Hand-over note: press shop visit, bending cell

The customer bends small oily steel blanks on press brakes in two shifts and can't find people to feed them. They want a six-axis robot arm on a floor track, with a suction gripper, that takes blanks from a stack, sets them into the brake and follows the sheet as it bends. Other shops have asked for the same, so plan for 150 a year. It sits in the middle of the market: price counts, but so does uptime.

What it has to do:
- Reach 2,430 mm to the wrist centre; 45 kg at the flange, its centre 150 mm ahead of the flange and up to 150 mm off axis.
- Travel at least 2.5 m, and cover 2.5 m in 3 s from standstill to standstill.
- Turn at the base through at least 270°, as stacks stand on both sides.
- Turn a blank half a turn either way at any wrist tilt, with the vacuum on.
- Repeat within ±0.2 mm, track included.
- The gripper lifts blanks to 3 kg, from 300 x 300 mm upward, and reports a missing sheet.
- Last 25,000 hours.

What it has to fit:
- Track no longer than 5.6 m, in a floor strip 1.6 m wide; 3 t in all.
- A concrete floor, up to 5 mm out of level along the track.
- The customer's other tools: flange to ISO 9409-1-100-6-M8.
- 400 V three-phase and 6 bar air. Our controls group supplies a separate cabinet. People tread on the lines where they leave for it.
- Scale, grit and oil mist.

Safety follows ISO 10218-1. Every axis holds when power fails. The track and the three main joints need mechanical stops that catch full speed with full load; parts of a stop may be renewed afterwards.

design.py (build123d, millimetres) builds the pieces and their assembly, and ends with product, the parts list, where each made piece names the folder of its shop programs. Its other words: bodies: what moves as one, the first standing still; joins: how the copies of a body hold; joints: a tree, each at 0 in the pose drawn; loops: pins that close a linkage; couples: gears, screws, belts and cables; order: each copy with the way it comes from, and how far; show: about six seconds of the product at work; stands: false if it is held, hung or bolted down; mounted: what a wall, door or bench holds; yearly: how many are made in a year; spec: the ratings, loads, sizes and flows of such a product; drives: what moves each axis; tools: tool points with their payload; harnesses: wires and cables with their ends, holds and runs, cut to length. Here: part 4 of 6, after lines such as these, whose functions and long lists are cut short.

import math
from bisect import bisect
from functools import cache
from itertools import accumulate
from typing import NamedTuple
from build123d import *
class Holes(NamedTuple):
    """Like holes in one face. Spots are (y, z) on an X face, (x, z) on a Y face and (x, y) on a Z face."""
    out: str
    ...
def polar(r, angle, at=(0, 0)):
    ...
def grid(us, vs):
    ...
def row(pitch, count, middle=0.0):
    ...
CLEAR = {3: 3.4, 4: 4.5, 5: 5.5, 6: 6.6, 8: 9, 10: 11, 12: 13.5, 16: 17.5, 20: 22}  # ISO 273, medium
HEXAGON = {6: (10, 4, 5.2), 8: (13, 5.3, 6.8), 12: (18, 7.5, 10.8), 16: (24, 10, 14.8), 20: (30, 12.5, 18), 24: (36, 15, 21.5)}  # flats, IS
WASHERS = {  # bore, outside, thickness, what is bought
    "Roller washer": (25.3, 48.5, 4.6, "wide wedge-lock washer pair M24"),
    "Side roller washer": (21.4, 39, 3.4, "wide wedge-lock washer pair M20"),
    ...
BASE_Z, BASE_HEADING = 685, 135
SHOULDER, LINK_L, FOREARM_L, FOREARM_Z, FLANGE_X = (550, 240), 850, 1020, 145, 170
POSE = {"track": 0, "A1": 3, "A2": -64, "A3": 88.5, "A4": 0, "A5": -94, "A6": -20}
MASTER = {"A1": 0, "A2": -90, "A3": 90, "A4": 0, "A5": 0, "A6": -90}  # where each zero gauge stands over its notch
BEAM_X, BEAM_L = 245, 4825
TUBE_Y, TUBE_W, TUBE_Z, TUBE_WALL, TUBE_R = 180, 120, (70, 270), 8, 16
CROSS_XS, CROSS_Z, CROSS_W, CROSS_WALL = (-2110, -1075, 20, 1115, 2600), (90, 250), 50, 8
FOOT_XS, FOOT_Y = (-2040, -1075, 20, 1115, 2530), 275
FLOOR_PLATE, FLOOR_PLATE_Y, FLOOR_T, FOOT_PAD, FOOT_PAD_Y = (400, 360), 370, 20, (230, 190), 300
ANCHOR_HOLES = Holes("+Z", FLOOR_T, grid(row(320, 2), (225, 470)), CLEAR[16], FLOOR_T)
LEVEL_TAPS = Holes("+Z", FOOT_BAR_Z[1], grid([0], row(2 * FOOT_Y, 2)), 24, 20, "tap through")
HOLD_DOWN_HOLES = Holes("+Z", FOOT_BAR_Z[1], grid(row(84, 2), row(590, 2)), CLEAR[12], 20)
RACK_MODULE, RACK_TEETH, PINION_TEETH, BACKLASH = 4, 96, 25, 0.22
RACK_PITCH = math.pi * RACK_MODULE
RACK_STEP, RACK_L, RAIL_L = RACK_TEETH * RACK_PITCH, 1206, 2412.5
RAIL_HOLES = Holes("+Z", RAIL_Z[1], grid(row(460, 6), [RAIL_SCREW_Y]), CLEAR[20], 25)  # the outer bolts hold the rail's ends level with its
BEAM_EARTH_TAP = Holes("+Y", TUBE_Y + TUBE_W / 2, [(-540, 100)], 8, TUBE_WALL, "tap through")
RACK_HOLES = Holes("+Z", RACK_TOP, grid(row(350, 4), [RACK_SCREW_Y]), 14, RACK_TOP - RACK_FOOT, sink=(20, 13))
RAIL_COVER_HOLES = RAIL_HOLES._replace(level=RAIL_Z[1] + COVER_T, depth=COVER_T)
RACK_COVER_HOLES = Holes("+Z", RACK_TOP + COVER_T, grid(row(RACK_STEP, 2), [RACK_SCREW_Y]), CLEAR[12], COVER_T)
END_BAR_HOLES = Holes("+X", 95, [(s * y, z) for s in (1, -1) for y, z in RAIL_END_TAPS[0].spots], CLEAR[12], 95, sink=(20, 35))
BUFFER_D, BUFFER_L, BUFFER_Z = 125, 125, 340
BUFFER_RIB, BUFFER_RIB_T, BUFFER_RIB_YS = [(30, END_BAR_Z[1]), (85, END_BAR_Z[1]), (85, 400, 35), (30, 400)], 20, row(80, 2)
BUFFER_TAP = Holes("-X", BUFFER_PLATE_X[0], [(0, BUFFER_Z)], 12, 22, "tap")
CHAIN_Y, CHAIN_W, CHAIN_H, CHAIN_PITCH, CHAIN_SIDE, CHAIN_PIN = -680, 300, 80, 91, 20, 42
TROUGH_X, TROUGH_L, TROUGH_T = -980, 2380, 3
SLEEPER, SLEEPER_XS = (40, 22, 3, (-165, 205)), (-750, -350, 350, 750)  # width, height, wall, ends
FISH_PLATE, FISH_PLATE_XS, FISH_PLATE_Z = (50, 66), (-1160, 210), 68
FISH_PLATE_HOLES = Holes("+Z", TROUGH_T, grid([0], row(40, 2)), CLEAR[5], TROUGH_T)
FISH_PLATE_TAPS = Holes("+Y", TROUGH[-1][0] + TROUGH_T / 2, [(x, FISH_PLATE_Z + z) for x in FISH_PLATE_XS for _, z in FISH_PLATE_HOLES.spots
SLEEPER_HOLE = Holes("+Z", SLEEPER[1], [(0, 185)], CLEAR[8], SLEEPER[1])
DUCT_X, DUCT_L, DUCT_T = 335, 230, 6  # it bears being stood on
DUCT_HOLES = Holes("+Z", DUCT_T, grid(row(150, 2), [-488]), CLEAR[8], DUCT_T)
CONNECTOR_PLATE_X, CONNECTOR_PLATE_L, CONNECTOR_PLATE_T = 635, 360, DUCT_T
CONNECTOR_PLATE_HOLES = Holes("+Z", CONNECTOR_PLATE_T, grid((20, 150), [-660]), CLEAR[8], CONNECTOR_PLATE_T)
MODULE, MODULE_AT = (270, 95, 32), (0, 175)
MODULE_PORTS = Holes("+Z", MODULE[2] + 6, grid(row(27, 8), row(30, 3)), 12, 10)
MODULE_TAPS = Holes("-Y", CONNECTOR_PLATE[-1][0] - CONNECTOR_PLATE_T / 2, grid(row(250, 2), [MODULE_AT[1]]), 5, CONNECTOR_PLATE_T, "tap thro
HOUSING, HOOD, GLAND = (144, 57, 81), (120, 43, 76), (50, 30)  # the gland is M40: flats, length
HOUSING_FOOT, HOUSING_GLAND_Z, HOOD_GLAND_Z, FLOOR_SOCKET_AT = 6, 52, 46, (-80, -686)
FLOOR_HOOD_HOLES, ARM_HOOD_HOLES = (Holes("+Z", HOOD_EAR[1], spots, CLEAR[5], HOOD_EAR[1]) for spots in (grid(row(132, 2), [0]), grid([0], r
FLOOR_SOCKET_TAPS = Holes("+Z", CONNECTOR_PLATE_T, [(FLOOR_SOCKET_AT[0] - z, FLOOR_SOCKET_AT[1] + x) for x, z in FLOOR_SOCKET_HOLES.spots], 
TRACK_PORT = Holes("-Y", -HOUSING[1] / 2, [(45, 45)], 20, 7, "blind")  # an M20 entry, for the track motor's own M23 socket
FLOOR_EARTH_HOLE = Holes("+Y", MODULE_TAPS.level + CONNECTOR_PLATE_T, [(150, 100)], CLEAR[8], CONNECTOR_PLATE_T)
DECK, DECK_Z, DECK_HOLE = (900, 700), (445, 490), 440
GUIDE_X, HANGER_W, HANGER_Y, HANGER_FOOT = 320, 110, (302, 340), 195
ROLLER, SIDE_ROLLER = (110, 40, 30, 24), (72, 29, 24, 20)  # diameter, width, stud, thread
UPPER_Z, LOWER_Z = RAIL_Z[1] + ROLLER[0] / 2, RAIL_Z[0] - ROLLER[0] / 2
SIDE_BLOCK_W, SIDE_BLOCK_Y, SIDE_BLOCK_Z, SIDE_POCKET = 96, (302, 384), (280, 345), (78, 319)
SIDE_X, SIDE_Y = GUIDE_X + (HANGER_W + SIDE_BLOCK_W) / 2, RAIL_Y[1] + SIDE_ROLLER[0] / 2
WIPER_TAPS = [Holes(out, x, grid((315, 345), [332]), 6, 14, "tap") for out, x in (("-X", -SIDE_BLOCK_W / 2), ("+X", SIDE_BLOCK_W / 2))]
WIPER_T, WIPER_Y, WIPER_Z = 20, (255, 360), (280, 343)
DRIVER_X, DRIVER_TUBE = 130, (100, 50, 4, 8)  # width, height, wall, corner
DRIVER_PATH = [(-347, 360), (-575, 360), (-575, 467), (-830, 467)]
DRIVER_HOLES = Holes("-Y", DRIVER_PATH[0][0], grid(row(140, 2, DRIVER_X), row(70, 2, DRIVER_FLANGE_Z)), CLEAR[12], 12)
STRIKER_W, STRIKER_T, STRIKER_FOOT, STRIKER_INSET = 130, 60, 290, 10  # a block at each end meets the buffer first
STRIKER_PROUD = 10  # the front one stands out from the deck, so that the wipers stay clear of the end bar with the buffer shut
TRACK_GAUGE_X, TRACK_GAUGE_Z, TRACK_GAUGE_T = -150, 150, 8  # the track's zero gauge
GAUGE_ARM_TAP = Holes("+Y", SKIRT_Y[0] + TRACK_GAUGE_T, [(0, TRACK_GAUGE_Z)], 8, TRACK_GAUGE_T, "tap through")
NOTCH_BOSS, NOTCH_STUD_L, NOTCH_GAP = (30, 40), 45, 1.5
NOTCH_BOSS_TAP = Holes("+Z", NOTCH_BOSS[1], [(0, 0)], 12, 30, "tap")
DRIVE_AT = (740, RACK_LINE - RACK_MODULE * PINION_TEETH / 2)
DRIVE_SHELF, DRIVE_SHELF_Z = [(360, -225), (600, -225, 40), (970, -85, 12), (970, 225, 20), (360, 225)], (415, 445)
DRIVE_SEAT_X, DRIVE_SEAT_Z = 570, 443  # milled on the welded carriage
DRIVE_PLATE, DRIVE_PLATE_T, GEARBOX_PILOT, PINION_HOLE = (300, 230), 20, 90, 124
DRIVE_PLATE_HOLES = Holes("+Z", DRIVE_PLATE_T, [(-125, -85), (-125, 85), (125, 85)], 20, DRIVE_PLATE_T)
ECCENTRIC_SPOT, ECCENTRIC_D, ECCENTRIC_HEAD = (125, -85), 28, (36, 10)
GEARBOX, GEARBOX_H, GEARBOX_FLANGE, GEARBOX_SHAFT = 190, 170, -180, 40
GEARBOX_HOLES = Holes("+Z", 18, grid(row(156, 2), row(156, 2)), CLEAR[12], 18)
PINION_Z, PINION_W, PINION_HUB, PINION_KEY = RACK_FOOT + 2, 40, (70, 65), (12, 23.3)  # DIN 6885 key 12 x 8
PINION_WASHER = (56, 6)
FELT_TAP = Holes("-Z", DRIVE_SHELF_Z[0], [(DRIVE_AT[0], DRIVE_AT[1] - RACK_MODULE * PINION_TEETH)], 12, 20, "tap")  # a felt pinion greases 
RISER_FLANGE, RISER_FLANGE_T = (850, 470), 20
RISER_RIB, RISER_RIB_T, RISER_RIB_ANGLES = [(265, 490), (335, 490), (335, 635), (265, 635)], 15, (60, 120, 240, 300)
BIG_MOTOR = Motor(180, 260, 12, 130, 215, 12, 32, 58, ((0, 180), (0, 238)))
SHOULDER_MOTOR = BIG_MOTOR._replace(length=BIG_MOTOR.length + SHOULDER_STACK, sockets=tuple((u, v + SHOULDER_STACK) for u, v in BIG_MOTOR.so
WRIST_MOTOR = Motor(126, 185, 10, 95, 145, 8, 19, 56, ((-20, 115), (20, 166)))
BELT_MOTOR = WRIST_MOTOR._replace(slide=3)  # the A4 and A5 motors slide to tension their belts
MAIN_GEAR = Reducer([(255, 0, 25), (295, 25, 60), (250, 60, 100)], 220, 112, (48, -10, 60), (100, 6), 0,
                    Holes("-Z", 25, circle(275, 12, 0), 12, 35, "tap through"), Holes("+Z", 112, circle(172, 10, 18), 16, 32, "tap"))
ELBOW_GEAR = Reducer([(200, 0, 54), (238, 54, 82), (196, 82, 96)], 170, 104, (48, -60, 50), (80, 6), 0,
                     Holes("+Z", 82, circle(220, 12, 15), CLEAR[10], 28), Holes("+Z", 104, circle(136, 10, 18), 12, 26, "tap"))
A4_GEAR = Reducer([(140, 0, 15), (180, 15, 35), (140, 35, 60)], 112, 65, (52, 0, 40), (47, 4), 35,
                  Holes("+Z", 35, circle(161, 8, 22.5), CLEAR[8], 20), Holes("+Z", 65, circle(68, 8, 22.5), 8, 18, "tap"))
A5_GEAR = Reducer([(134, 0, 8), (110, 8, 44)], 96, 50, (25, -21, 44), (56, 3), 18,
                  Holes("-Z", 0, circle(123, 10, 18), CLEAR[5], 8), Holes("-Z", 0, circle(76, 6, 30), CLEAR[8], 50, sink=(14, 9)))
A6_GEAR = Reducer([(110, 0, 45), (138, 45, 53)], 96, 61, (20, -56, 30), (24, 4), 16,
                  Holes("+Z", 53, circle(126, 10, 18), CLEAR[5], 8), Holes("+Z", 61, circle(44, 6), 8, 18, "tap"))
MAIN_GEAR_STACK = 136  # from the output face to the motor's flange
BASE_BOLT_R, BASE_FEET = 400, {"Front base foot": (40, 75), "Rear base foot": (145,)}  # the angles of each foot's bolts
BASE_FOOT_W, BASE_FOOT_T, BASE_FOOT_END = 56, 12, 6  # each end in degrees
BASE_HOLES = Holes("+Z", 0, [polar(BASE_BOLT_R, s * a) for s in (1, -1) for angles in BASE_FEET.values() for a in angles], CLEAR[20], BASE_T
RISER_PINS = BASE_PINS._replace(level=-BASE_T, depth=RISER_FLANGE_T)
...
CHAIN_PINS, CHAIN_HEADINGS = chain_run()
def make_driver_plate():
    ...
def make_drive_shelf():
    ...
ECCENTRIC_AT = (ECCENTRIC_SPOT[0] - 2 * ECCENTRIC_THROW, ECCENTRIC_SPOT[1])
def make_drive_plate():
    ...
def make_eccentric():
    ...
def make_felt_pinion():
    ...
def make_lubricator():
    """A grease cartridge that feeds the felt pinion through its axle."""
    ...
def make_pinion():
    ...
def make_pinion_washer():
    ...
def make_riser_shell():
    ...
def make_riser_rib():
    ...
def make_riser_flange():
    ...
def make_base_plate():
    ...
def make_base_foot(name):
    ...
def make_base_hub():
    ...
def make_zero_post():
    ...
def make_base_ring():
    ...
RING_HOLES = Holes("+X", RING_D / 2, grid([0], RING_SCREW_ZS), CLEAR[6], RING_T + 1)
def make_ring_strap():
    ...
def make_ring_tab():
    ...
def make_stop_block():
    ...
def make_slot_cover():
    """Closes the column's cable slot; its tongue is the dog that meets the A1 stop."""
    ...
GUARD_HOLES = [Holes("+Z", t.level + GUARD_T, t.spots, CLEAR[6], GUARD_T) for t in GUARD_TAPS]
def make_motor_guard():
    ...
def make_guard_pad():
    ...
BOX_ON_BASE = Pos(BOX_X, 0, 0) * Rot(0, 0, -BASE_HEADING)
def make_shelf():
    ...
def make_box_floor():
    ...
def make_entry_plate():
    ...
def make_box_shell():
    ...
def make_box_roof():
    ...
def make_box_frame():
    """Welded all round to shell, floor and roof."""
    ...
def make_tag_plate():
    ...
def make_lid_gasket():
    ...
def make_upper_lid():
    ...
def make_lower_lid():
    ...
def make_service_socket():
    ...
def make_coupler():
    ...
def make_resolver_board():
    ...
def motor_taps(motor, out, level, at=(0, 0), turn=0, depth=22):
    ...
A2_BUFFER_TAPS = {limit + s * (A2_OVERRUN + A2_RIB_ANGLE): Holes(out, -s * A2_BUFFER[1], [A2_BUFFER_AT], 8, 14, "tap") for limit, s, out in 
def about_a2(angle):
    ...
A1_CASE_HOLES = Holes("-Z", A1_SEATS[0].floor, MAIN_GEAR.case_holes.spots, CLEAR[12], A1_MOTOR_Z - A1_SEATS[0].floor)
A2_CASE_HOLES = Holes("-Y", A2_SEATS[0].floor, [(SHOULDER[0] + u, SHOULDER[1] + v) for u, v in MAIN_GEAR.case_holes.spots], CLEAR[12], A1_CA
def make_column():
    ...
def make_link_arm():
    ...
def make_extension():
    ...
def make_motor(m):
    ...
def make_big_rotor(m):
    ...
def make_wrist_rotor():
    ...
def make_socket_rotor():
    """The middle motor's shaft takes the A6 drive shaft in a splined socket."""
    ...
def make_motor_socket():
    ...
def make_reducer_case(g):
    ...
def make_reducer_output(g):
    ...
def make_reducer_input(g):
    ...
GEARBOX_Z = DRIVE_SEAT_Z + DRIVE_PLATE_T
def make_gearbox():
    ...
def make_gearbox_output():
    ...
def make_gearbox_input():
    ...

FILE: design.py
@cache
def make_belt(pulley, centres, idler=False):
    teeth, width = pulley
    r = teeth * BELT_PITCH / math.tau
    (down, fall), (up, rise) = (belt_leg(x, IDLER_Z) for x in IDLER_XS)
    arc = lambda radius, turn: (radius * abs(turn), math.degrees(turn))
    dip = [arc(r, -fall), (down, 0), arc(IDLER_R, fall + rise), (up, 0), arc(r, -rise)]  # legs of the pitch line: length, turn to the left
    legs = [*(dip if idler else [(centres, 0)]), arc(r, -math.pi), (centres, 0), arc(r, -math.pi)]
    ends = [0, *accumulate(length for length, _ in legs)]

    def spot(s, h):
        at, heading = (0, r), 0
        for start, (length, turn) in zip(ends, legs):
            share = min(max((s - start) / length, 0), 1)
            chord = 2 * length / math.radians(turn) * math.sin(math.radians(share * turn / 2)) if turn else share * length
            at, heading = polar(chord, heading + share * turn / 2, at), heading + share * turn
        return polar(h, heading + 90, at)

    with BuildPart() as p:
        with BuildSketch():
            with BuildLine():
                for a, b, (_, turn) in zip(ends, ends[1:], legs):
                    back = [spot(s, BELT_BACK) for s in (a, (a + b) / 2, b)]
                    ThreePointArc(*back) if turn else Line(*back[::2])
            make_face()
            add(outline([spot((k + 0.5) * BELT_PITCH + u, -BELT_LAND - depth) for k in range(round(ends[-1] / BELT_PITCH)) for u, depth in BELT_TOOTH]), mode=CUT)
        extrude(amount=width / 2, both=True)
    return p.part


def make_idler_post():
    with BuildPart() as p:
        pad("Z", hexagon(IDLER_HEX[0]), -IDLER_HEX[1], 0)
        turned("Z", IDLER_JOURNAL)
        drill(IDLER_HOLE)
    return p.part


def make_spacer(name):
    return make_ring(*(SPACERS | PILLARS)[name])


SEAL_RING_OUTSIDE = [(SEAL_RING[1], 0), (SEAL_RING[1], SEAL_RING[2] - SEAL_LEAD_IN[1]), (SEAL_LEAD_IN[0], SEAL_RING[2])]


def make_seal_ring():
    with BuildPart() as p:
        turned("Z", SEAL_RING_OUTSIDE)
        pad("Z", disc(SEAL_RING[0]), 0, SEAL_RING[2], CUT)
    return p.part


CARTRIDGE_SHOULDER = CARTRIDGE[0][1] + BEARINGS["6205"][2]
CARTRIDGE_SEAL_Y, CARTRIDGE_INNER_Y = CARTRIDGE_SHOULDER + 1, CARTRIDGE_SHOULDER + SEAL_RING[2]
CARTRIDGE_OUTSIDE = led_in([(d - 0.04 * (d == CARTRIDGE[-1][0]), y) for d, y in CARTRIDGE], 0.8)
CARTRIDGE_INSIDE = led_in(stepped([(BEARINGS["6205"][1] - PRESS, CARTRIDGE[0][1], CARTRIDGE_SHOULDER), (37, CARTRIDGE_SHOULDER, CARTRIDGE_SEAL_Y),
                                   (SEALS["A5 shaft seal"][1], CARTRIDGE_SEAL_Y, CARTRIDGE_INNER_Y - 1)]) + [(SEALS["A5 shaft seal"][1] + 1, CARTRIDGE_INNER_Y)]
                          + stepped([(BEARINGS["6005"][1] - PRESS, CARTRIDGE_INNER_Y, CARTRIDGE[-1][1])]), 0.5, True)


def make_bearing_cartridge():
    with BuildPart() as p:
        turned("Y", CARTRIDGE_OUTSIDE + CARTRIDGE_INSIDE[::-1], ring=True)
        drill(CARTRIDGE_HOLES)
    return p.part


RING_OUTSIDE = led_in([(WRIST_RING_D, WRIST_RING_X[0]), (WRIST_RING_D, WRIST_RING_X[1])], 1)
RING_INSIDE = led_in(stepped([(A4_GEAR.case[2][0], WRIST_RING_X[0], 687), (120, 687, WRIST_RING_X[1] - WRIST_SEAL[2]), (WRIST_SEAL[1], WRIST_RING_X[1] - WRIST_SEAL[2], WRIST_RING_X[1])]), 1, True)


def make_wrist_ring():
    with BuildPart() as p:
        turned("X", RING_OUTSIDE + RING_INSIDE[::-1], ring=True)
        drill(WRIST_RING_HOLES, NOTCH_TAPS["A4"])
    return p.part


def bearing_pocket(shaft, mouth, fit):
    """The seat of the 6000 bearing on a shaft's journal."""
    d = BEARINGS["6000"][1] + fit
    return led_in([(d, mouth), (d, shaft.end)], 0.5, True)[:2] + [(d, shaft.end)]


TRUNNION_OUTSIDE = led_in([(d + PRESS * (d == TRUNNION[0][0]) - 0.04 * (d == TRUNNION[2][0]), y) for d, y in TRUNNION], 0.8)
TRUNNION_SEATS = [Seat("scallop", "+Y", polar(TRUNNION_SCALLOPS[1], a), TRUNNION_SCALLOPS[0], TRUNNION[-1][1], TRUNNION_HOLES.level) for a in TRUNNION_ANGLES]
TRUNNION_POCKET = bearing_pocket(A6_SWING_SHAFT, TRUNNION[0][1], SLIP)  # the standing ring slides in, and the floor takes the gear's thrust


def make_trunnion():
    with BuildPart() as p:
        turned("Y", TRUNNION_OUTSIDE)
        turned("Y", TRUNNION_POCKET, mode=CUT)
        turned("Y", [(d, A6_SWING_SHAFT.end + y) for d, y in RELIEF], mode=CUT)
        machine(TRUNNION_SEATS)
        drill(TRUNNION_HOLES)
    return p.part


CAP_OUTSIDE = led_in([(d - 0.04 * (d == BEARING_CAP[0][0]), y) for d, y in BEARING_CAP], 0.8)
CAP_POCKET = bearing_pocket(A6_CROSS_SHAFT, BEARING_CAP[0][1], -LIGHT_PRESS)


def make_bearing_cap():
    with BuildPart() as p:
        turned("Y", CAP_OUTSIDE)
        turned("Y", CAP_POCKET, mode=CUT)
        turned("Y", [(d, A6_CROSS_SHAFT.end + y) for d, y in RELIEF], mode=CUT)
        drill(CAP_HOLES)
    return p.part


FLANGE_OUTSIDE = led_in(stepped([(A6_GEAR.output, -FLANGE_T, 2 - FLANGE_T), (FLANGE_D, 2 - FLANGE_T, 0)]), 1)
FLANGE_INSIDE = led_in(stepped([(A6_GEAR.pilot[0], -FLANGE_T, -FLANGE_PILOT[1]), (FLANGE_PILOT[0], -FLANGE_PILOT[1], 0)]), 0.5, True)


def flange_slot():
    with BuildSketch(mode=Mode.PRIVATE) as s, Locations(*FLANGE_KEY.spots):
        SlotOverall(*FLANGE_SLOT, rotation=90)
    return s.sketch


def make_tool_flange():
    with BuildPart() as p:
        turned("Z", FLANGE_OUTSIDE + FLANGE_INSIDE[::-1], ring=True)
        pad("Z", flange_slot(), -FLANGE_T, FLANGE_SLOT_FLOOR, CUT)
        drill(FLANGE_TAPS, FLANGE_PIN, FLANGE_HOLES, NOTCH_TAPS["A6"])
    return p.part


# ---- Covers and valve plate
def make_link_cover(k):
    """One of two halves, which close round the hose once it is laid."""
    (x, _), _, opening = LINK_HUBS[k]
    d, screws = opening + LINK_RIM, [(u - x, v) for u, v in LINK_COVER_TAPS[k].spots]
    with BuildPart() as p:
        pad("Y", disc(d) - disc(HOSE_HOLE) - disc(CLEAR[6], *screws) - between((-d, d), (-d, 0.2)), LINK_BACK - LINK_COVER_T, LINK_BACK)
    return p.part


def make_elbow_buffer():
    with BuildPart() as p:
        pad("Y", outline(ELBOW_BUFFER), *ELBOW_BUFFER_Y)
        drill(ELBOW_BUFFER_HOLES)
    return p.part


VALVE_PLATE_HOLES = [Holes("+Z", VALVE_NUT_HOLES.level, VALVE_PLATE_TAPS.spots, CLEAR[8], VALVE_PLATE_T), VALVE_PLATE_PORTS, VALVE_PLATE_AIR]


def make_valve_plate():
    with BuildPart() as p:
        pad("X", folded(VALVE_PLATE, VALVE_PLATE_T), *row(VALVE_PLATE_L, 2, VALVE_PLATE_X))
        drill(*VALVE_PLATE_HOLES, VALVE_NUT_HOLES)
    return p.part


def make_valve_island():
    length, w, h = VALVE
    with BuildPart() as p:
        pad("Z", rect(length, w, r=3), 0, 6)
        pad("Z", rect(length - 32, w), 6, h - 12)
        pad("Z", rect(18, w, *grid(row(20, 6), [0]), r=2), h - 12, h)
        pad("Z", disc(CLEAR[5], *[(x - VALVE_AT[0], 0) for x, _ in VALVE_NUT_HOLES.spots]), 0, 6, CUT)
    return p.part


# ---- Gripper
GRIPPER_SPIGOT = [(FLANGE_PILOT[0] - 1.04, -5), (FLANGE_PILOT[0] - 0.04, -4.5), (FLANGE_PILOT[0] - 0.04, 0)]


def make_gripper_plate():
    with BuildPart() as p:
        pad("Z", rect(*GRIPPER_PLATE), 0, GRIPPER_T)
        turned("Z", GRIPPER_SPIGOT)
        drill(GRIPPER_HOLES, GRIPPER_PIN, GRIPPER_BAR_HOLES, MANIFOLD_TAPS)
    return p.part


def profile_corners():
    """A 45 x 45 aluminium profile with four slots of size 10."""
    mouth, wide, lip, depth = PROFILE_SLOT
    half = PROFILE / 2
    flank = [(half, half - 1.5), (half, mouth / 2), (half - lip, mouth / 2), (half - lip, wide / 2), (half - lip - 2, wide / 2), (half - depth, wide / 2 - 4)]
    side = [(x, -y) for x, y in flank] + flank[::-1]
    return [(c * x - s * y, s * x + c * y) for c, s in ((1, 0), (0, 1), (-1, 0), (0, -1)) for x, y in side]


CROSS_BAR_L = 2 * BAR_X - PROFILE
CROSS_BAR_TAPS = [Holes(out, s * CROSS_BAR_L / 2, [(0, 0)], 8, 22, "tap") for out, s in (("-Y", -1), ("+Y", 1))]


def make_bar(length=BAR_L, holes=(BAR_HOLES,)):
    with BuildPart() as p:
        pad("Y", outline(profile_corners()) - disc(PROFILE_BORE) - disc(PROFILE_CELL, *PROFILE_CELLS), -length / 2, length / 2)
        drill(*holes)
    return p.part


def make_cross_bar():
    return make_bar(CROSS_BAR_L, CROSS_BAR_TAPS)


def make_slot_nut(d, rib):
    mouth, wide, lip, depth = PROFILE_SLOT
    flank = [(mouth / 2 - 0.1, rib), (mouth / 2 - 0.1, -lip), (wide / 2 - 0.4, -lip), (wide / 2 - 0.4, -lip - 1.8), (wide / 2 - 4.2, 0.4 - depth)]
    with BuildPart() as p:
        pad("X", outline(flank + [(-y, z) for y, z in flank[::-1]]), -10, 10)
        pad("Z", disc(d), -depth, rib, CUT)
    return p.part


def make_cup_post():
    with BuildPart() as p:
        pad("Z", rect(POST, POST), *POST_Z)
        pad("Y", rect(2 * POST_GROOVE, PROFILE_SLOT[0], *grid(row(POST, 2), [BAR_Z])), -POST, POST, CUT)
        drill(POST_HOLES, POST_CUP_TAP)
        drill(POST_CHANNEL)
        drill(POST_PORT)
        drill(SWITCH_PORT)
    return p.part


def make_suction_cup():
    with BuildPart() as p:
        turned("Z", [(4, -7), (10, -7), (10, 0), (17, 0), (17, 8), (27, 8), (30, CUP_H - 9), (CUP_D, CUP_H - 1), (CUP_D, CUP_H), (CUP_D - 3, CUP_H), (22, CUP_H - 6), (4, CUP_H - 6)], ring=True)
    return p.part


def make_ejector():
    """A vacuum ejector on an elbow; its vacuum stud points along -z and its body along x."""
    with BuildPart() as p:
        turned("Z", stepped([(8, -6, 0), (12, 0, 4), (6, 4, EJECTOR_X)]))
        turned("X", [(7, -5, 2), (7, EJECTOR_L)], (0, EJECTOR_X))
        pad("X", rect(POST, 16, (0, EJECTOR_X), r=3), EJECTOR_L - 30, EJECTOR_L)
        pad("Z", disc(3), -6, EJECTOR_X, CUT)
        pad("X", disc(4, (0, EJECTOR_X)), -2, EJECTOR_L, CUT)
    return p.part


def make_vacuum_switch():
    with BuildPart() as p:
        turned("Z", [*shank(8, 6), (12, 0), (12, SWITCH_L, 2)])
        pad("Z", hexagon(13), 0, 5)
    return p.part


def make_feeler():
    with BuildPart() as p:
        turned("Z", shank(6, 10))
        pad("Z", between((-9, 9), (-10, 40), 2), 0, POST)
        pad("Y", disc(4, (0, POST / 2)), 40, FEELER_L - 16)
    return p.part


def make_feeler_tip():
    with BuildPart() as p:
        turned("Y", [(10, FEELER_L - 30), (19, FEELER_L - 18), (21, FEELER_L, 3)], (0, POST / 2))
        pad("Y", disc(4, (0, POST / 2)), FEELER_L - 30, FEELER_L - 16, CUT)
    return p.part


AIR_PORTS = (-17, 17, 6)  # to the two sides, and from the valve


def make_distributor():
    w, length, h = MANIFOLD
    with BuildPart() as p:
        pad("Z", rect(w + 24, length, r=3), 0, 5)
        pad("Z", rect(w, length, r=3), 5, h)
        pad("Z", disc(CLEAR[5], *MANIFOLD_TAPS.spots), 0, 5, CUT)
        pad("Y", disc(6, *grid(AIR_PORTS, [h - 8])), -length, 4, CUT)
        pad("X", disc(5, (0, h - 8)), min(AIR_PORTS), max(AIR_PORTS), CUT)
    return p.part


# ---- Where the pieces stand
def heads(frames, holes, lift=0):
    """The places of the screws of a pattern, on what lies over it."""
    return [f * mount(holes.out, holes.level, s) * Pos(0, 0, lift - holes.sink[1]) for f in (frames if isinstance(frames, list) else [frames]) for s in holes.spots]


def behind(holes):
    """The same through holes, seen from their other end."""
    return holes._replace(out={"+": "-", "-": "+"}[holes.out[0]] + holes.out[1], level=holes.level - holes.depth * sum(way(holes.out)))


FLOOR, HALF_TURN = Location(), Rot(0, 0, 180)
SIDES = [FLOOR, HALF_TURN]  # rack side, chain side
BASE = Pos(0, 0, BASE_Z) * Rot(0, 0, BASE_HEADING)
COLUMN = BASE * Rot(0, 0, POSE["A1"])
LINK = COLUMN * Pos(SHOULDER[0], 0, SHOULDER[1]) * Rot(0, POSE["A2"], 0)
ARM = LINK * Pos(LINK_L, 0, 0) * Rot(0, POSE["A3"], 0)
FOREARM = ARM * Pos(0, 0, FOREARM_Z)
FORK = FOREARM * Pos(FOREARM_L, 0, 0) * Rot(POSE["A4"], 0, 0)
SWING = FORK * Rot(0, POSE["A5"], 0)
TOOL = SWING * Pos(FLANGE_X, 0, 0) * Rot(0, 90, 0) * Rot(0, 0, POSE["A6"])
BOX = BASE * Pos(0, 0, SHELF_T) * BOX_ON_BASE
DRIVE, GEARBOX_PLACE = Pos(*DRIVE_AT, DRIVE_SEAT_Z), Pos(*DRIVE_AT, GEARBOX_Z)
PINION_ANGLE = 90 + math.degrees((DRIVE_AT[0] - BEAM_X) % RACK_PITCH / (RACK_MODULE * PINION_TEETH / 2))
PINION_TURN, FELT = Rot(0, 0, PINION_ANGLE), Pos(*FELT_TAP.spots[0], 0) * Rot(0, 0, 180 / PINION_TEETH - PINION_ANGLE)
BEAM, STAND = Pos(BEAM_X, 0, 0), Pos(CONNECTOR_PLATE_X, 0, 0)
MODULE_PLACE = STAND * mount("-Y", MODULE_TAPS.level, MODULE_AT)
FEET = [Pos(x, 0, 0) * side for x in FOOT_XS for side in SIDES]
FOOT_BARS = [Pos(x, 0, 0) for x in FOOT_XS]
RACK_RAILS = [Pos(x, 0, 0) for x in row(2 * RACK_STEP, 2, BEAM_X)]
RAILS, RACKS = [f * HALF_TURN for f in RACK_RAILS], [Pos(x, 0, 0) for x in row(RACK_STEP, 4, BEAM_X)]
BEAM_ENDS = [BEAM * side * Pos(RACK_STEP + RAIL_L / 2, 0, 0) for side in SIDES]
SLEEPERS = [Pos(TROUGH_X + x, CHAIN_Y, 0) for x in SLEEPER_XS]
FISH_PLATES = [Pos(TROUGH_X, CHAIN_Y, 0) * side * mount("+Y", FISH_PLATE_TAPS.level, (x, FISH_PLATE_Z)) for side in SIDES for x in FISH_PLATE_XS]
CHAIN = [Pos(x, CHAIN_Y, z) * Rot(0, -heading, 0) for (x, z), heading in zip(CHAIN_PINS, CHAIN_HEADINGS)]
HANGERS = [side * Pos(x, 0, 0) for side in SIDES for x in (-GUIDE_X, GUIDE_X)]
SIDE_BLOCKS = [side * Pos(x, 0, 0) for side in SIDES for x in (-SIDE_X, SIDE_X)]
UPPER_ROLLERS, LOWER_ROLLERS = ([f * mount("-Y", HANGER_Y[0], (0, z)) for f in HANGERS] for z in (UPPER_Z, LOWER_Z))
SIDE_ROLLERS = [f * mount("-Z", SIDE_POCKET[1], (0, SIDE_Y)) for f in SIDE_BLOCKS]
HANGER_T, SIDE_T = HANGER_Y[1] - HANGER_Y[0], SIDE_BLOCK_Z[1] - SIDE_POCKET[1]
WIPERS = [f * mount(t.out, t.level, WIPER_AT, 180 * (t.out == "-X")) for f, t in zip(SIDE_BLOCKS, WIPER_TAPS * 2)]
DRIVER_TUBES = [Pos(DRIVER_X, *at) * HALF_TURN * Rot(tilt, 0, 0) for at, tilt in zip(DRIVER_PATH, (0, 90, 0))]
RISER, RING = Rot(0, 0, BASE_HEADING + 180), BASE * Rot(0, 0, RING_SEAM + RING_SCREW_ANGLE)

HUB, ZERO_POST = BASE * Rot(0, 0, HUB_TURN), BASE * mount("+Z", 0, ZERO_POST_HOLE.spots[0], A1_GAUGE_ANGLE + MASTER["A1"])
BASE_FOOT_PLACES = {name: [BASE * Rot(0, 0, s * sum(angles) / len(angles)) for s in (1, -1)] for name, angles in BASE_FEET.items()}
LIDS = [BOX * Pos(0, -BOX_D / 2 - BOX_T - GASKET_GAP, z) for z in LID_ZS]
BOARD_PLACE = BOX * mount("-Y", BOX_D / 2 - BOX_T - STANDOFF, (0, BOARD_Z))
COUPLER_PLACE = BOX * mount("-X", BOX_W / 2 - BOX_T, COUPLER_AT, -90)
FLOOR_SOCKET = STAND * mount("-X", FLOOR_SOCKET_AT[0], (FLOOR_SOCKET_AT[1], CONNECTOR_PLATE_T + HOUSING[1] / 2))
TRACK_SOCKET = FLOOR_SOCKET * mount(TRACK_PORT.out, TRACK_PORT.level, TRACK_PORT.spots[0], 90)
FLOOR_HOOD, ARM_HOOD = (f * Pos(0, 0, HOUSING[2]) for f in (FLOOR_SOCKET, COUPLER_PLACE))
LUGS = [f * mount(h.out, h.level, h.spots[0], angle) * Pos(0, 0, TOOTHED_T) for f, h, angle in
        ((BASE, BASE_EARTH_TAP, 180), (BOX, BOX_EARTH_HOLE, 0), (STAND, FLOOR_EARTH_HOLE, -90), (BEAM * HALF_TURN, BEAM_EARTH_TAP, -90), (BOX, behind(BOX_EARTH_HOLE), 90), (STAND, behind(FLOOR_EARTH_HOLE), 215))]
STRIKERS = [Pos((STRIKER_T - DECK[0]) / 2 - STRIKER_PROUD, 0, 0), Pos(DRIVE_SHELF[2][0] - STRIKER_INSET - STRIKER_T / 2, 0, DRIVE_SHELF_Z[0] - DECK_Z[0])]
TRACK_GAUGE = Pos(TRACK_GAUGE_X, 0, 0)
TRACK_NOTCH = TRACK_GAUGE * mount("+Y", TUBE_Y + TUBE_W / 2, (0, TRACK_GAUGE_Z), 90)
NOTCH_STUD = TRACK_GAUGE * mount("+Y", GAUGE_ARM_TAP.level - GAUGE_L - NOTCH_GAP - HEXAGON[NOTCH_BOSS_TAP.d][1], (0, TRACK_GAUGE_Z), 90)
MAIN_GEARS = [mount("-Z", HUB_H + MAIN_GEAR.length), mount("-Y", LINK_FACE + MAIN_GEAR.length)]
A3_GEAR, A4_GEAR_PLACE, A5_GEAR_PLACE = mount("-Y", LINK_FACE + ELBOW_GEAR.length), FOREARM * mount("+X", A4_GEAR_X), mount("+Y", A5_GEAR_Y)
BIG_MOTORS = [GEARBOX_PLACE * mount("-Y", GEARBOX_FLANGE, (0, GEARBOX_H / 2), 90), COLUMN * mount("+Z", A1_MOTOR_Z, angle=-90), COLUMN * mount("+Y", A2_MOTOR_Y, SHOULDER, 90), ARM * mount("+Y", A3_MOTOR_Y, angle=A3_MOTOR_TURN - 90)]
WRIST_MOTORS = [ARM * mount("-X", ARM_STEP, A4_MOTOR_AT, -90), ARM * mount("-X", ARM_REAR, A5_MOTOR_AT), ARM * mount("-X", ARM_REAR, ON_AXIS, 180)]
MOTORS = dict(zip(("track", "A1", "A2", "A3", "A4", "A5", "A6"), BIG_MOTORS + WRIST_MOTORS))
MAIN_MOTORS = [MOTORS[axis] for axis in ("track", "A1", "A3")]
SOCKET_SWIVEL = {"track": 0, "A1": 180, "A2": 180, "A3": 0, "A4": -90, "A5": -90, "A6": 0}
SOCKETS = [place * mount("+X", m.square / 2, at, SOCKET_SWIVEL[axis]) for (axis, place), m in zip(MOTORS.items(), [BIG_MOTOR, BIG_MOTOR, SHOULDER_MOTOR, BIG_MOTOR] + [WRIST_MOTOR] * 3) for at in m.sockets]
INTO = Rot(180, 0, 0)  # from a motor's place, looking into its gear
ALONG, CROSS, A5_AXIS = FOREARM * mount("+X", 0, angle=180), FORK * Pos(MITRE_X, 0, 0) * mount("+Y", 0, angle=180), FORK * mount("+Y", 0)
A6_ALONG, A6_SWING = FOREARM * mount("+X", 0), FORK * mount("+Y", 0, angle=90)
A6_PHASE = POSE["A5"] + 90  # the last mitre pair stands so far from its flats
PULLEYS = {"Motor pulley": [WRIST_MOTORS[0] * Pos(0, 0, ARM_STEP - A4_BELT_X), WRIST_MOTORS[1] * Pos(0, 0, ARM_REAR - A5_BELT_X)], "A4 shaft pulley": [A6_ALONG * Pos(0, 0, A4_BELT_X)], "A5 shaft pulley": [ALONG * Pos(0, 0, A5_BELT_X)],
           "A5 wrist pulley": [CROSS * Pos(0, 0, A5_BELT_Y)], "A5 plain pulley": [A5_AXIS * Pos(0, 0, A5_BELT_Y)], "A6 wrist pulley": [CROSS * Pos(0, 0, A6_BELT_Y)], "A6 plain pulley": [A6_SWING * Pos(0, 0, A6_BELT_Y)]}
PULLEY_SIZES = {"Motor pulley": (ARM_PULLEY, WRIST_MOTOR.shaft, False), "A4 shaft pulley": (ARM_PULLEY, A4_SHAFT.d, True), "A5 shaft pulley": (ARM_PULLEY, A5_SHAFT.d, True),
                "A5 wrist pulley": (WRIST_PULLEY, A5_CROSS_SHAFT.d, True), "A5 plain pulley": (WRIST_PULLEY, A5_GEAR.sleeve[0], False),
                "A6 wrist pulley": (WRIST_PULLEY, A6_CROSS_SHAFT.d, True), "A6 plain pulley": (WRIST_PULLEY, A6_SWING_SHAFT.d, False)}  # one pulley of each pair has no flanges, so that the belt slips over it
IDLERS = [FORK * mount("-Y", y + IDLER_W / 2, (x, IDLER_Z)) for x, y in zip(IDLER_XS, (A5_BELT_Y, A6_BELT_Y))]
MITRE = FORK * Pos(MITRE_X, 0, 0)
APEX = Pos(0, 0, FOREARM_L + MITRE_X) * INTO
A5_MITRES = [ALONG * APEX, CROSS * INTO]
BEARING_PLACES = {"6908": [ALONG * Pos(0, 0, BULKHEAD[0])], "6005": [ALONG * Pos(0, 0, FOREARM_L + FORK_NECK + A4_GEAR.pilot[1]), CROSS * Pos(0, 0, CARTRIDGE_INNER_Y)], "63005": IDLERS,
                  "6205": [CROSS * Pos(0, 0, CARTRIDGE[0][1])],
                  "6001": [ALONG * APEX * Pos(0, 0, BIG_MITRE[2])], "6701": [ALONG * Pos(0, 0, STEADY_X - BEARINGS["6701"][2] / 2)],
                  "6000": [CROSS * Pos(0, 0, BEARING_CAP[0][1]), A5_AXIS * Pos(0, 0, A6_SWING_SHAFT.end - BEARINGS["6000"][2])], "6010": [A5_AXIS * Pos(0, 0, SWING_Y - BEARINGS["6010"][2])]}
CLIPS = [f * mount(tap.out, tap.level, tap.spots[0], angle) * Pos(0, 0, -tap.sink[1])
         for f, clips in ((FLOOR, [DRIVER_CLIP]), (HUB, [HUB_CLIP]), (COLUMN, COLUMN_CLIPS), (ARM, [ARM_CLIP, LEAD_CLIP]), (FOREARM, [SUPPLY_CLIP]), (TOOL, [GRIPPER_CLIP]), (FORK, [WRIST_CLIP])) for tap, angle in clips]
CLIP_COPIES = [f"{name}-{k + 1}" for name, count in zip(CLIP_BORES, (4, 2, 1, 3)) for k in range(count)]
GROMMETS = [LINK * mount("-Y", LINK_BACK - LINK_COVER_T, at) for at, *_ in LINK_HUBS]
LINK_COVERS = [[LINK * Pos(x, 0, z) * Rot(0, turn, 0) for turn in (0, 180)] for (x, z), *_ in LINK_HUBS]
SLEEVE = ARM * mount("-Y", -62, HOSE_WAY)
VALVE_PLACE = ARM * Pos(*VALVE_AT, VALVE_NUT_HOLES.level)
BARS = [TOOL * side * Pos(BAR_X, 0, BAR_Z) for side in SIDES]
POSTS = [TOOL * Pos(*at) for at in grid(row(2 * BAR_X + PROFILE + POST, 2), row(CUP_ROWS, 2))]
POST_NUTS = [bar * mount("+X", PROFILE / 2, (y, 0)) for bar in BARS for y in row(CUP_ROWS, 2)]
EJECTORS = [f * mount(POST_PORT.out, POST_PORT.level, POST_PORT.spots[0], -90) for f in POSTS]
FEELERS = [bar * mount("+X", PROFILE / 2) for bar in BARS]
SWITCHES = heads(POSTS, SWITCH_PORT)
A1_BUFFERS = [place for turn, tap in STOP_BUFFER_TAPS.items() for place in heads(BASE * Rot(0, 0, turn), tap)]
A2_BUFFERS = [place for angle, tap in A2_BUFFER_TAPS.items() for place in heads(COLUMN * about_a2(angle), tap)]
HOLDERS = [f * mount(*foot) for f, foot in zip((COLUMN, ARM, FORK), HOLDER_FEET.values())]
GAUGES = heads(TRACK_GAUGE, GAUGE_ARM_TAP) + heads(HOLDERS[::2], HOLDER_TAP) + heads(SWING, A6_GAUGE_TAP)  # track, A2, A4, A6
LONG_GAUGES = heads(COLUMN, A1_GAUGE_TAP) + heads(HOLDERS[1], HOLDER_TAP) + heads(FORK, A5_GAUGE_TAP)  # A1, A3, A5
NOTCH_POST, *NOTCH_PINS = [f * mount(*NOTCH_TAPS[axis][:2], NOTCH_TAPS[axis].spots[0], angle) * Pos(0, 0, proud)
                           for axis, f, angle, proud in (("A3", LINK, 0, 0), ("A2", LINK, 0, 0), ("A4", FOREARM, 90, 1), ("A5", SWING, 0, 0), ("A6", TOOL, 90, 3), ("A1", ZERO_POST, 0, 0))]
VENT_PLUG, *SCREW_PLUGS = [place for f, tap in ((FORK, OIL_TAPS[0]), (FORK, OIL_TAPS[1]), (SWING, GREASE_TAP), (ARM, KEY_WAY_TAP)) for place in heads(f, tap)]
CLINCH_NUTS = heads(BOX, behind(LID_NUT_HOLES)) + heads(ARM, behind(VALVE_NUT_HOLES))
WASHER_PLACES = {
    "Roller washer": [f * INTO * Pos(0, 0, HANGER_T) for f in UPPER_ROLLERS + LOWER_ROLLERS],
    "Side roller washer": [f * INTO * Pos(0, 0, SIDE_T) for f in SIDE_ROLLERS],
    "Pinion lock washer": [mount("-Z", PINION_Z - PINION_WASHER[1], DRIVE_AT)],
    "Drive plate washer": [*heads(DRIVE, DRIVE_PLATE_HOLES), DRIVE * Pos(*ECCENTRIC_SPOT, DRIVE_PLATE_T + ECCENTRIC_HEAD[1])],
    "Base washer": heads(BASE, BASE_HOLES, BASE_FOOT_T),
    "Reducer washer": heads(COLUMN, behind(A1_CASE_HOLES)) + heads(COLUMN, behind(A2_CASE_HOLES)) + heads(LINK, behind(LINK_HOLES[1])),
    "Shoulder washer": heads(LINK, behind(LINK_HOLES[0])),
    "Extension washer": heads(FOREARM, behind(EXTENSION_HOLES)),
    "Fork washer": heads(FORK, behind(FORK_HOLES)),
    "Retaining washer": heads(ARM, BULKHEAD_TAPS),
    "Idler washer": heads(IDLERS, IDLER_HOLE),
    "Earth washer": [f * Pos(0, 0, LUG_T) for f in LUGS],
}


def over(washer):
    return [f * Pos(0, 0, WASHERS[washer][2]) for f in WASHER_PLACES[washer]]


# Screws: kind, thread, length, places. Those of reducers, motors and stops are grade 10.9, and all without a lock washer or lock nut get threadlocker
SCREWS = {
    "Levelling screw": (make_bolt, 24, 70, heads(FOOT_BARS, LEVEL_TAPS, 40)),
    "Hold-down bolt": (make_bolt, 12, 45, heads(FOOT_BARS, HOLD_DOWN_HOLES)),
    "Rail bolt": (make_bolt, 20, 55, heads(RACK_RAILS, RAIL_HOLES) + heads(RAILS, RAIL_COVER_HOLES)),
    "Rack screw": (make_cap_screw, 12, 45, heads(RACKS, RACK_HOLES)),
    "Rack cover bolt": (make_bolt, 12, 80, heads(RACK_RAILS, RACK_COVER_HOLES)),
    "End bar screw": (make_cap_screw, 12, 80, heads(BEAM_ENDS, END_BAR_HOLES)),
    "Chain screw": (make_cap_screw, 6, 18, heads(CHAIN[0], chain_end_holes(1)) + heads(CHAIN[-1], chain_end_holes(-1))),
    "Module screw": (make_cap_screw, 5, 12, heads(STAND, MODULE_TAPS, 6)),
    "Floor socket screw": (make_cap_screw, 5, 12, heads(STAND, FLOOR_SOCKET_TAPS, HOUSING_FOOT)),
    "Wiper screw": (make_cap_screw, 6, 30, [place for f, t in zip(SIDE_BLOCKS, WIPER_TAPS * 2) for place in heads(f, t, WIPER_T)]),
    "Driver bolt": (make_bolt, 12, 30, heads(FLOOR, DRIVER_HOLES)),
    "Drive plate screw": (make_cap_screw, 16, 45, over("Drive plate washer")[:3]),
    "Eccentric screw": (make_cap_screw, 16, 55, over("Drive plate washer")[3:]),
    "Gearbox screw": (make_cap_screw, 12, 35, heads(GEARBOX_PLACE, GEARBOX_HOLES)),
    "Pinion screw": (make_cap_screw, 12, 30, over("Pinion lock washer")),
    "Motor screw": (make_cap_screw, 12, 30, heads(BIG_MOTORS, motor_taps(BIG_MOTOR, "+Z", BIG_MOTOR.flange))),
    "Wrist motor screw": (make_cap_screw, 8, 25, heads(WRIST_MOTORS, motor_taps(WRIST_MOTOR, "+Z", WRIST_MOTOR.flange))),
    "Base bolt": (make_bolt, 20, 65, over("Base washer")),
    "Hub screw": (make_cap_screw, 16, 150, heads(BASE, BASE_HUB_HOLES)),
    "Ring screw": (make_cap_screw, 6, 16, heads(BASE, RING_TAPS, RING_TAB[2])),
    "Seam screw": (make_cap_screw, 6, 10, heads(RING, RING_HOLES)),
    "Stop bolt": (make_bolt, 16, 70, heads(BASE, STOP_HOLES)),
    "Shelf screw": (make_cap_screw, 12, 35, heads(BASE, SHELF_HOLES)),
    "Box screw": (make_cap_screw, 8, 20, heads(BOX, BOX_FLOOR_HOLES)),
    "Earth screw": (make_bolt, 8, 25, over("Earth washer")[:4]),
    "Lid screw": (make_cap_screw, 5, 16, heads(LIDS, LID_HOLES)),
    "Service socket screw": (make_cap_screw, 4, 8, heads(LIDS[0], SERVICE_TAPS, 4)),
    "Coupler screw": (make_cap_screw, 5, 10, heads(BOX, COUPLER_HOLES)),
    "Hood screw": (make_cap_screw, 5, 16, heads(ARM_HOOD, ARM_HOOD_HOLES) + heads(FLOOR_HOOD, FLOOR_HOOD_HOLES)),
    "Tag plate screw": (make_cap_screw, 5, 8, heads(BOX, TAG_PLATE_HOLES)),
    "Board screw": (make_cap_screw, 3, 6, heads(BOARD_PLACE, BOARD_HOLES)),
    "Main gear screw": (make_cap_screw, 12, 80, over("Reducer washer")[:24]),
    "Slot cover screw": (make_cap_screw, 12, 45, heads(COLUMN, SLOT_COVER_HOLES)),
    "Guard screw": (make_cap_screw, 6, 12, [place for h in GUARD_HOLES for place in heads(COLUMN, h)]),
    "Clip screw": (make_cap_screw, 8, 14, [f * Pos(0, 0, 4) for f in CLIPS]),
    "Shoulder screw": (make_cap_screw, 16, 50, over("Shoulder washer")),
    "Elbow screw": (make_cap_screw, 12, 45, over("Reducer washer")[24:]),

    "Link cover screw": (make_cap_screw, 6, 14, [place for t in LINK_COVER_TAPS for place in heads(LINK, t, LINK_COVER_T)]),
    "A3 gear screw": (make_cap_screw, 10, 45, heads(ARM * A3_GEAR, ELBOW_GEAR.case_holes)),
    "Valve plate screw": (make_cap_screw, 8, 14, heads(ARM, VALVE_PLATE_HOLES[0])),
    "Valve screw": (make_cap_screw, 5, 12, heads(ARM, VALVE_NUT_HOLES, 6)),
    "Extension screw": (make_cap_screw, 10, 40, over("Extension washer")),
    "Wrist screw": (make_cap_screw, 8, 60, heads(FOREARM, WRIST_RING_HOLES)),
    "Fork screw": (make_cap_screw, 8, 40, over("Fork washer")),
    "Retaining screw": (make_cap_screw, 5, 10, over("Retaining washer")),
    "Idler screw": (make_bolt, 8, 50, over("Idler washer")[:1]),
    "Long idler screw": (make_bolt, 8, 70, over("Idler washer")[1:]),
    "Cartridge screw": (make_cap_screw, 4, 16, heads(MITRE, CARTRIDGE_HOLES)),
    "Bearing cap screw": (make_cap_screw, 4, 12, heads(MITRE, CAP_HOLES)),
    "Holder screw": (make_cap_screw, 5, 30, heads(HOLDERS, HOLDER_HOLES)),
    "Gauge bar screw": (make_cap_screw, 5, 16, heads(SWING, GAUGE_BAR_HOLES)),
    "Guard pad screw": (make_cap_screw, 5, 16, heads(COLUMN, GUARD_PAD_HOLES)),
    "Fish plate screw": (make_cap_screw, 5, 8, heads(FISH_PLATES, FISH_PLATE_HOLES)),
    "A5 gear screw": (make_cap_screw, 5, 16, heads(FORK * A5_GEAR_PLACE, A5_GEAR.case_holes)),
    "Swing screw": (make_cap_screw, 8, 55, heads(SWING * A5_GEAR_PLACE, A5_GEAR.output_holes)),
    "Trunnion screw": (make_cap_screw, 6, 16, heads(FORK, TRUNNION_HOLES)),
    "Belt cover screw": (make_cap_screw, 5, 60, heads(FORK, BELT_COVER_HOLES)),
    "A6 gear screw": (make_cap_screw, 5, 18, heads(SWING, A6_GEAR_TAPS, A6_GEAR.case_holes.depth)),
    "Flange screw": (make_cap_screw, 8, 25, heads(TOOL, FLANGE_HOLES)),
    "Tool screw": (make_cap_screw, 8, 20, heads(TOOL, GRIPPER_HOLES)),
    "Bar screw": (make_cap_screw, 6, 14, heads(TOOL, GRIPPER_BAR_HOLES)),
    "Cross bar screw": (make_cap_screw, 8, 50, heads(BARS, BAR_HOLES)),
    "Post screw": (make_cap_screw, 6, 25, [f * Pos(0, 0, POST - POST_GROOVE) for f in POST_NUTS]),
    "Distributor screw": (make_cap_screw, 5, 12, heads(TOOL, MANIFOLD_TAPS, 5)),
}


def placed(places, piece):
    return [place * piece for place in places]


def washers(name):
    return placed(WASHER_PLACES[name], make_ring(*WASHERS[name][:3]))


def screws(name):
    make, d, length, places = SCREWS[name]
    return placed(places, make(d, length))


if __name__ == "__main__":
    assembly = Compound(children=[
        *placed(FEET, make_floor_plate()),  # Floor plate
        *placed(heads(FEET, ANCHOR_HOLES), make_anchor(16, FLOOR_T)),  # Floor anchor
        *placed(FEET, make_foot_pad()),  # Foot pad
        *placed([BEAM * side for side in SIDES], make_beam_tube()),  # Beam tube
        *placed([BEAM * side * mount("+X", BEAM_L / 2, (y, sum(TUBE_Z) / 2)) for side in SIDES for y in (TUBE_Y, -TUBE_Y)], make_tube_cap()),  # Tube cap
        *placed([Pos(x, 0, 0) * SIDES[x != CROSS_XS[-1]] for x in CROSS_XS], make_cross_member()),  # Cross member
        *placed(FOOT_BARS, make_foot_bar()),  # Foot bar
        *placed(heads(FOOT_BARS, LEVEL_TAPS), make_nut(24)),  # Lock nut
        TRACK_NOTCH * make_notch_boss(),  # Notch boss-1
        NOTCH_STUD * make_notch_stud(),  # Notch stud-1
        heads(TRACK_NOTCH, NOTCH_BOSS_TAP)[0] * make_nut(NOTCH_BOSS_TAP.d),  # Notch nut-1
        *placed(RACK_RAILS, make_rack_rail_seat()),  # Rack rail seat
        *placed(RAILS, make_rail_seat()),  # Rail seat
        *placed(RACK_RAILS, make_rack_rail()),  # Rack rail
        *placed(RAILS, make_rail()),  # Rail
        *placed(RACKS, make_rack()),  # Rack
        *placed(RACK_RAILS, make_rack_cover()),  # Rack cover
        *placed(RAILS, make_rail_cover()),  # Rail cover
        *placed(BEAM_ENDS, make_end_bar()),  # End bar
        *placed(BEAM_ENDS, make_buffer_plate()),  # Buffer plate
        *placed([f * Pos(0, y, 0) for f in BEAM_ENDS for y in BUFFER_RIB_YS], make_buffer_rib()),  # Buffer rib
        *placed(heads(BEAM_ENDS, BUFFER_TAP), make_buffer(BUFFER_D, BUFFER_L, 12, 18, 2)),  # End buffer
        *placed(SLEEPERS, make_sleeper()),  # Sleeper
        *placed([Pos(TROUGH_X, CHAIN_Y, 0) * side for side in SIDES], make_trough_side()),  # Trough side
        *placed(FISH_PLATES, make_fish_plate()),  # Fish plate
        *placed(heads(CHAIN[0], behind(chain_end_holes(1)), TROUGH_T), make_clinch_nut(6)),  # Trough nut
        Pos(DUCT_X, 0, 0) * make_cable_duct(),  # Cable duct-1
        STAND * make_connector_plate(),  # Connector plate-1
        *placed(heads(SLEEPERS, SLEEPER_HOLE), make_anchor(8, SLEEPER[1])),  # Trough anchor
        *placed(heads(Pos(DUCT_X, 0, 0), DUCT_HOLES) + heads(STAND, CONNECTOR_PLATE_HOLES), make_anchor(8, DUCT_T)),  # Small anchor
        MODULE_PLACE * make_fieldbus_module(),  # Fieldbus module-1
        *placed(heads(MODULE_PLACE, MODULE_PORTS)[-3:], make_plug(MODULE_PORTS.d, 22, 8, height=8)),  # Orange cap
        FLOOR_SOCKET * make_floor_socket(),  # Floor socket-1
        FLOOR_HOOD * make_hood(FLOOR_HOOD_HOLES),  # Floor hood-1
        TRACK_SOCKET * make_motor_socket(),  # Track socket-1
        CHAIN[0] * make_chain_link(True, 1),  # Energy chain fixed end-1
        CHAIN[-1] * make_chain_link(True, -1),  # Energy chain moving end-1
        CHAIN[-2] * make_chain_link(pivot=True),  # Energy chain pivot-1
        *placed(CHAIN[1:-2:2], make_chain_link()),  # Energy chain link
        *placed(CHAIN[2:-1:2], make_chain_link(True)),  # Energy chain bar link
        FLOOR * make_deck(),  # Deck-1
        *placed(HANGERS, make_hanger()),  # Hanger
        *placed(SIDE_BLOCKS[:2], make_side_block()),  # Side block
        *placed(SIDE_BLOCKS[2:], make_eccentric_side_block()),  # Eccentric side block
        HALF_TURN * make_skirt(),  # Skirt-1
        FLOOR * make_driver_skirt(),  # Driver skirt-1
        *placed(STRIKERS, make_striker()),  # Striker
        TRACK_GAUGE * make_gauge_arm(),  # Gauge arm-1
        FLOOR * make_drive_shelf(),  # Drive shelf-1
        RISER * make_riser_shell(),  # Riser shell-1
        *placed([RISER * Rot(0, 0, a) for a in RISER_RIB_ANGLES], make_riser_rib()),  # Riser rib
        BASE * make_riser_flange(),  # Riser flange-1
        *placed(heads(BASE, RISER_PINS, -RISER_FLANGE_T), make_base_dowel()),  # Base dowel
        *placed(UPPER_ROLLERS, make_roller_stud(ROLLER, HANGER_T, False)),  # Upper stud
        *placed(UPPER_ROLLERS, make_roller_ring(ROLLER)),  # Upper roller
        *placed(LOWER_ROLLERS, make_roller_stud(ROLLER, HANGER_T, True)),  # Lower stud
        *placed(LOWER_ROLLERS, make_roller_ring(ROLLER)),  # Lower roller
        *placed(SIDE_ROLLERS[:2], make_roller_stud(SIDE_ROLLER, SIDE_T, False)),  # Side stud
        *placed(SIDE_ROLLERS[:2], make_roller_ring(SIDE_ROLLER)),  # Side roller
        *placed(SIDE_ROLLERS[2:], make_roller_stud(SIDE_ROLLER, SIDE_T, True)),  # Eccentric side stud
        *placed(SIDE_ROLLERS[2:], make_roller_ring(SIDE_ROLLER)),  # Eccentric side roller
        *placed(over("Roller washer"), make_nut(ROLLER[3])),  # Roller nut
        *placed(over("Side roller washer"), make_nut(SIDE_ROLLER[3])),  # Side roller nut
        *placed(WIPERS[::2], make_wiper(-1)),  # Left rail wiper
        *placed(WIPERS[1::2], make_wiper(1)),  # Right rail wiper
        FLOOR * make_driver_flange(),  # Driver flange-1
        DRIVER_TUBES[0] * make_driver_tube(0),  # Driver root-1
        DRIVER_TUBES[1] * make_driver_tube(1),  # Driver post-1
        DRIVER_TUBES[2] * make_driver_tube(2),  # Driver arm-1
        FLOOR * make_driver_plate(),  # Driver plate-1
        DRIVE * make_drive_plate(),  # Drive plate-1
        DRIVE * Pos(*ECCENTRIC_AT, DRIVE_PLATE_T) * make_eccentric(),  # Eccentric-1
        GEARBOX_PLACE * make_gearbox(),  # Gearbox-1
        GEARBOX_PLACE * PINION_TURN * make_gearbox_output(),  # Gearbox output-1
        BIG_MOTORS[0] * Pos(0, 0, GEARBOX_FLANGE) * INTO * make_gearbox_input(),  # Gearbox input-1
        Pos(*DRIVE_AT, PINION_Z) * PINION_TURN * make_pinion(),  # Pinion-1
        Pos(*DRIVE_AT, PINION_Z) * make_pinion_washer(),  # Pinion washer-1
        FELT * make_lubricator(),  # Lubricator-1
        FELT * make_felt_pinion(),  # Felt pinion-1
        *placed(MAIN_MOTORS, make_motor(BIG_MOTOR)),  # Main motor
        *placed(MAIN_MOTORS, make_big_rotor(BIG_MOTOR)),  # Main rotor
        MOTORS["A2"] * make_motor(SHOULDER_MOTOR),  # Shoulder motor-1
        MOTORS["A2"] * make_big_rotor(SHOULDER_MOTOR),  # Shoulder rotor-1
        *placed(WRIST_MOTORS[:2], make_motor(BELT_MOTOR)),  # Wrist motor
        *placed(WRIST_MOTORS[:2], make_wrist_rotor()),  # Wrist rotor
        WRIST_MOTORS[2] * make_motor(WRIST_MOTOR),  # A6 motor-1
        ARM * mount("-X", ARM_REAR, ON_AXIS) * make_socket_rotor(),  # A6 rotor-1
        *placed(SOCKETS, make_motor_socket()),  # Motor socket
        BASE * make_base_plate(),  # Base plate-1
        *placed(BASE_FOOT_PLACES["Front base foot"], make_base_foot("Front base foot")),  # Front base foot
        *placed(BASE_FOOT_PLACES["Rear base foot"], make_base_foot("Rear base foot")),  # Rear base foot
        HUB * make_base_hub(),  # Base hub-1
        ZERO_POST * make_zero_post(),  # Zero post-1
        RING * make_base_ring(),  # Base ring-1
        RING * make_ring_strap(),  # Ring strap-1
        *placed([BASE * Rot(0, 0, a) for a in RING_TAB_ANGLES], make_ring_tab()),  # Ring tab
        BASE * make_stop_block(),  # Stop block-1
        *placed(A1_BUFFERS, make_buffer(*A1_BUFFER, 8, 12)),  # A1 buffer
        *placed(A2_BUFFERS, make_buffer(*A2_BUFFER, 8, 12)),  # A2 buffer
        BASE * make_shelf(),  # Shelf-1
        BOX * make_box_floor(),  # Box floor-1
        BOX * make_box_shell(),  # Box shell-1
        BOX * make_box_roof(),  # Box roof-1
        BOX * make_box_frame(),  # Box frame-1
        BOX * make_tag_plate(),  # Tag plate-1
        *placed(LIDS, make_lid_gasket()),  # Lid gasket
        LIDS[0] * make_lower_lid(),  # Lower lid-1
        LIDS[1] * make_upper_lid(),  # Upper lid-1
        LIDS[0] * mount("-Y", -LID_T, SERVICE_AT) * make_service_socket(),  # Service socket-1
        BOX * make_entry_plate(),  # Entry grommet-1
        *placed(CLINCH_NUTS, make_clinch_nut(5)),  # Clinch nut
        *placed(over("Earth washer")[4:], make_nut(8)),  # Earth nut
        *placed(LUGS, make_cable_lug()),  # Cable lug
        *placed([f * Pos(0, 0, -TOOTHED_T) for f in LUGS], make_toothed_washer()),  # Toothed washer
        COUPLER_PLACE * make_coupler(),  # Motor coupler-1
        ARM_HOOD * make_hood(ARM_HOOD_HOLES, side_entry=True),  # Arm hood-1
        *placed(heads(BOX, behind(BOARD_TAPS)), make_standoff()),  # Standoff
        BOARD_PLACE * make_resolver_board(),  # Resolver board-1
        *placed(heads(BOX, BOX_SIDE_HOLES)[:1] + heads(ARM, VALVE_PLATE_PORTS)[:3], make_plug(20, 30, 7, BOX_T)),  # Yellow cap
        *placed(heads(BOX, BOX_SIDE_HOLES)[1:] + heads(ARM, VALVE_PLATE_PORTS)[3:], make_plug(20, 24, 7, BOX_T)),  # Red cap
        *placed(heads(BOX, BOX_GLAND_HOLE), make_plug(20, 30, 7, BOX_T, 30)),  # Grey cap
        *placed(heads(ARM, VALVE_PLATE_AIR), make_plug(VALVE_PLATE_AIR.d, 12, 7, VALVE_PLATE_T, 9)),  # Blue cap
        *placed([COLUMN * MAIN_GEARS[0], COLUMN * Pos(SHOULDER[0], 0, SHOULDER[1]) * MAIN_GEARS[1]], make_reducer_case(MAIN_GEAR)),  # Main gear case
        *placed([BASE * MAIN_GEARS[0], LINK * MAIN_GEARS[1]], make_reducer_output(MAIN_GEAR)),  # Main gear output
        *placed([f * INTO * Pos(0, 0, MAIN_GEAR_STACK - MAIN_GEAR.length) for f in BIG_MOTORS[1:3]], make_reducer_input(MAIN_GEAR)),  # Main gear input
        COLUMN * make_column(),  # Column-1
        COLUMN * make_slot_cover(),  # Slot cover-1
        COLUMN * make_motor_guard(),  # Motor guard-1
        COLUMN * make_guard_pad(),  # Guard pad-1
        *placed(CLIPS[:4], make_clip(CLIP_BORES["Harness clip"])),  # Harness clip
        *placed(CLIPS[4:6], make_clip(CLIP_BORES["Hose clip"])),  # Hose clip
        CLIPS[6] * make_clip(CLIP_BORES["Lead clip"]),  # Lead clip-1
        *placed(CLIPS[7:], make_bell_clip(CLIP_BORES["Supply clip"])),  # Supply clip
        LINK * make_link_arm(),  # Link arm-1
        *placed(LINK_COVERS[0], make_link_cover(0)),  # Shoulder cover
        *placed(LINK_COVERS[1], make_link_cover(1)),  # Elbow cover
        *placed(GROMMETS, make_hose_grommet()),  # Hose grommet
        LINK * make_elbow_buffer(),  # Elbow buffer-1
        *placed(heads(LINK, ELBOW_BUFFER_TAPS), make_buffer_screw()),  # Elbow buffer screw
        ARM * A3_GEAR * make_reducer_case(ELBOW_GEAR),  # A3 gear case-1
        LINK * Pos(LINK_L, 0, 0) * A3_GEAR * make_reducer_output(ELBOW_GEAR),  # A3 gear output-1

        BIG_MOTORS[3] * INTO * Pos(0, 0, A3_MOTOR_Y - LINK_FACE - ELBOW_GEAR.length) * make_reducer_input(ELBOW_GEAR),  # A3 gear input-1
        SLEEVE * make_hose_sleeve(),  # Hose sleeve-1
        ARM * mount("+Y", BELT_PLUG_Y, BELT_PLUG_AT) * make_plug(BELT_PLUG_D + 1.5, BELT_PLUG_D + 8, 8),  # Belt plug-1
        ARM * make_valve_plate(),  # Valve plate-1
        VALVE_PLACE * make_valve_island(),  # Valve island-1
        FOREARM * make_extension(),  # Extension-1
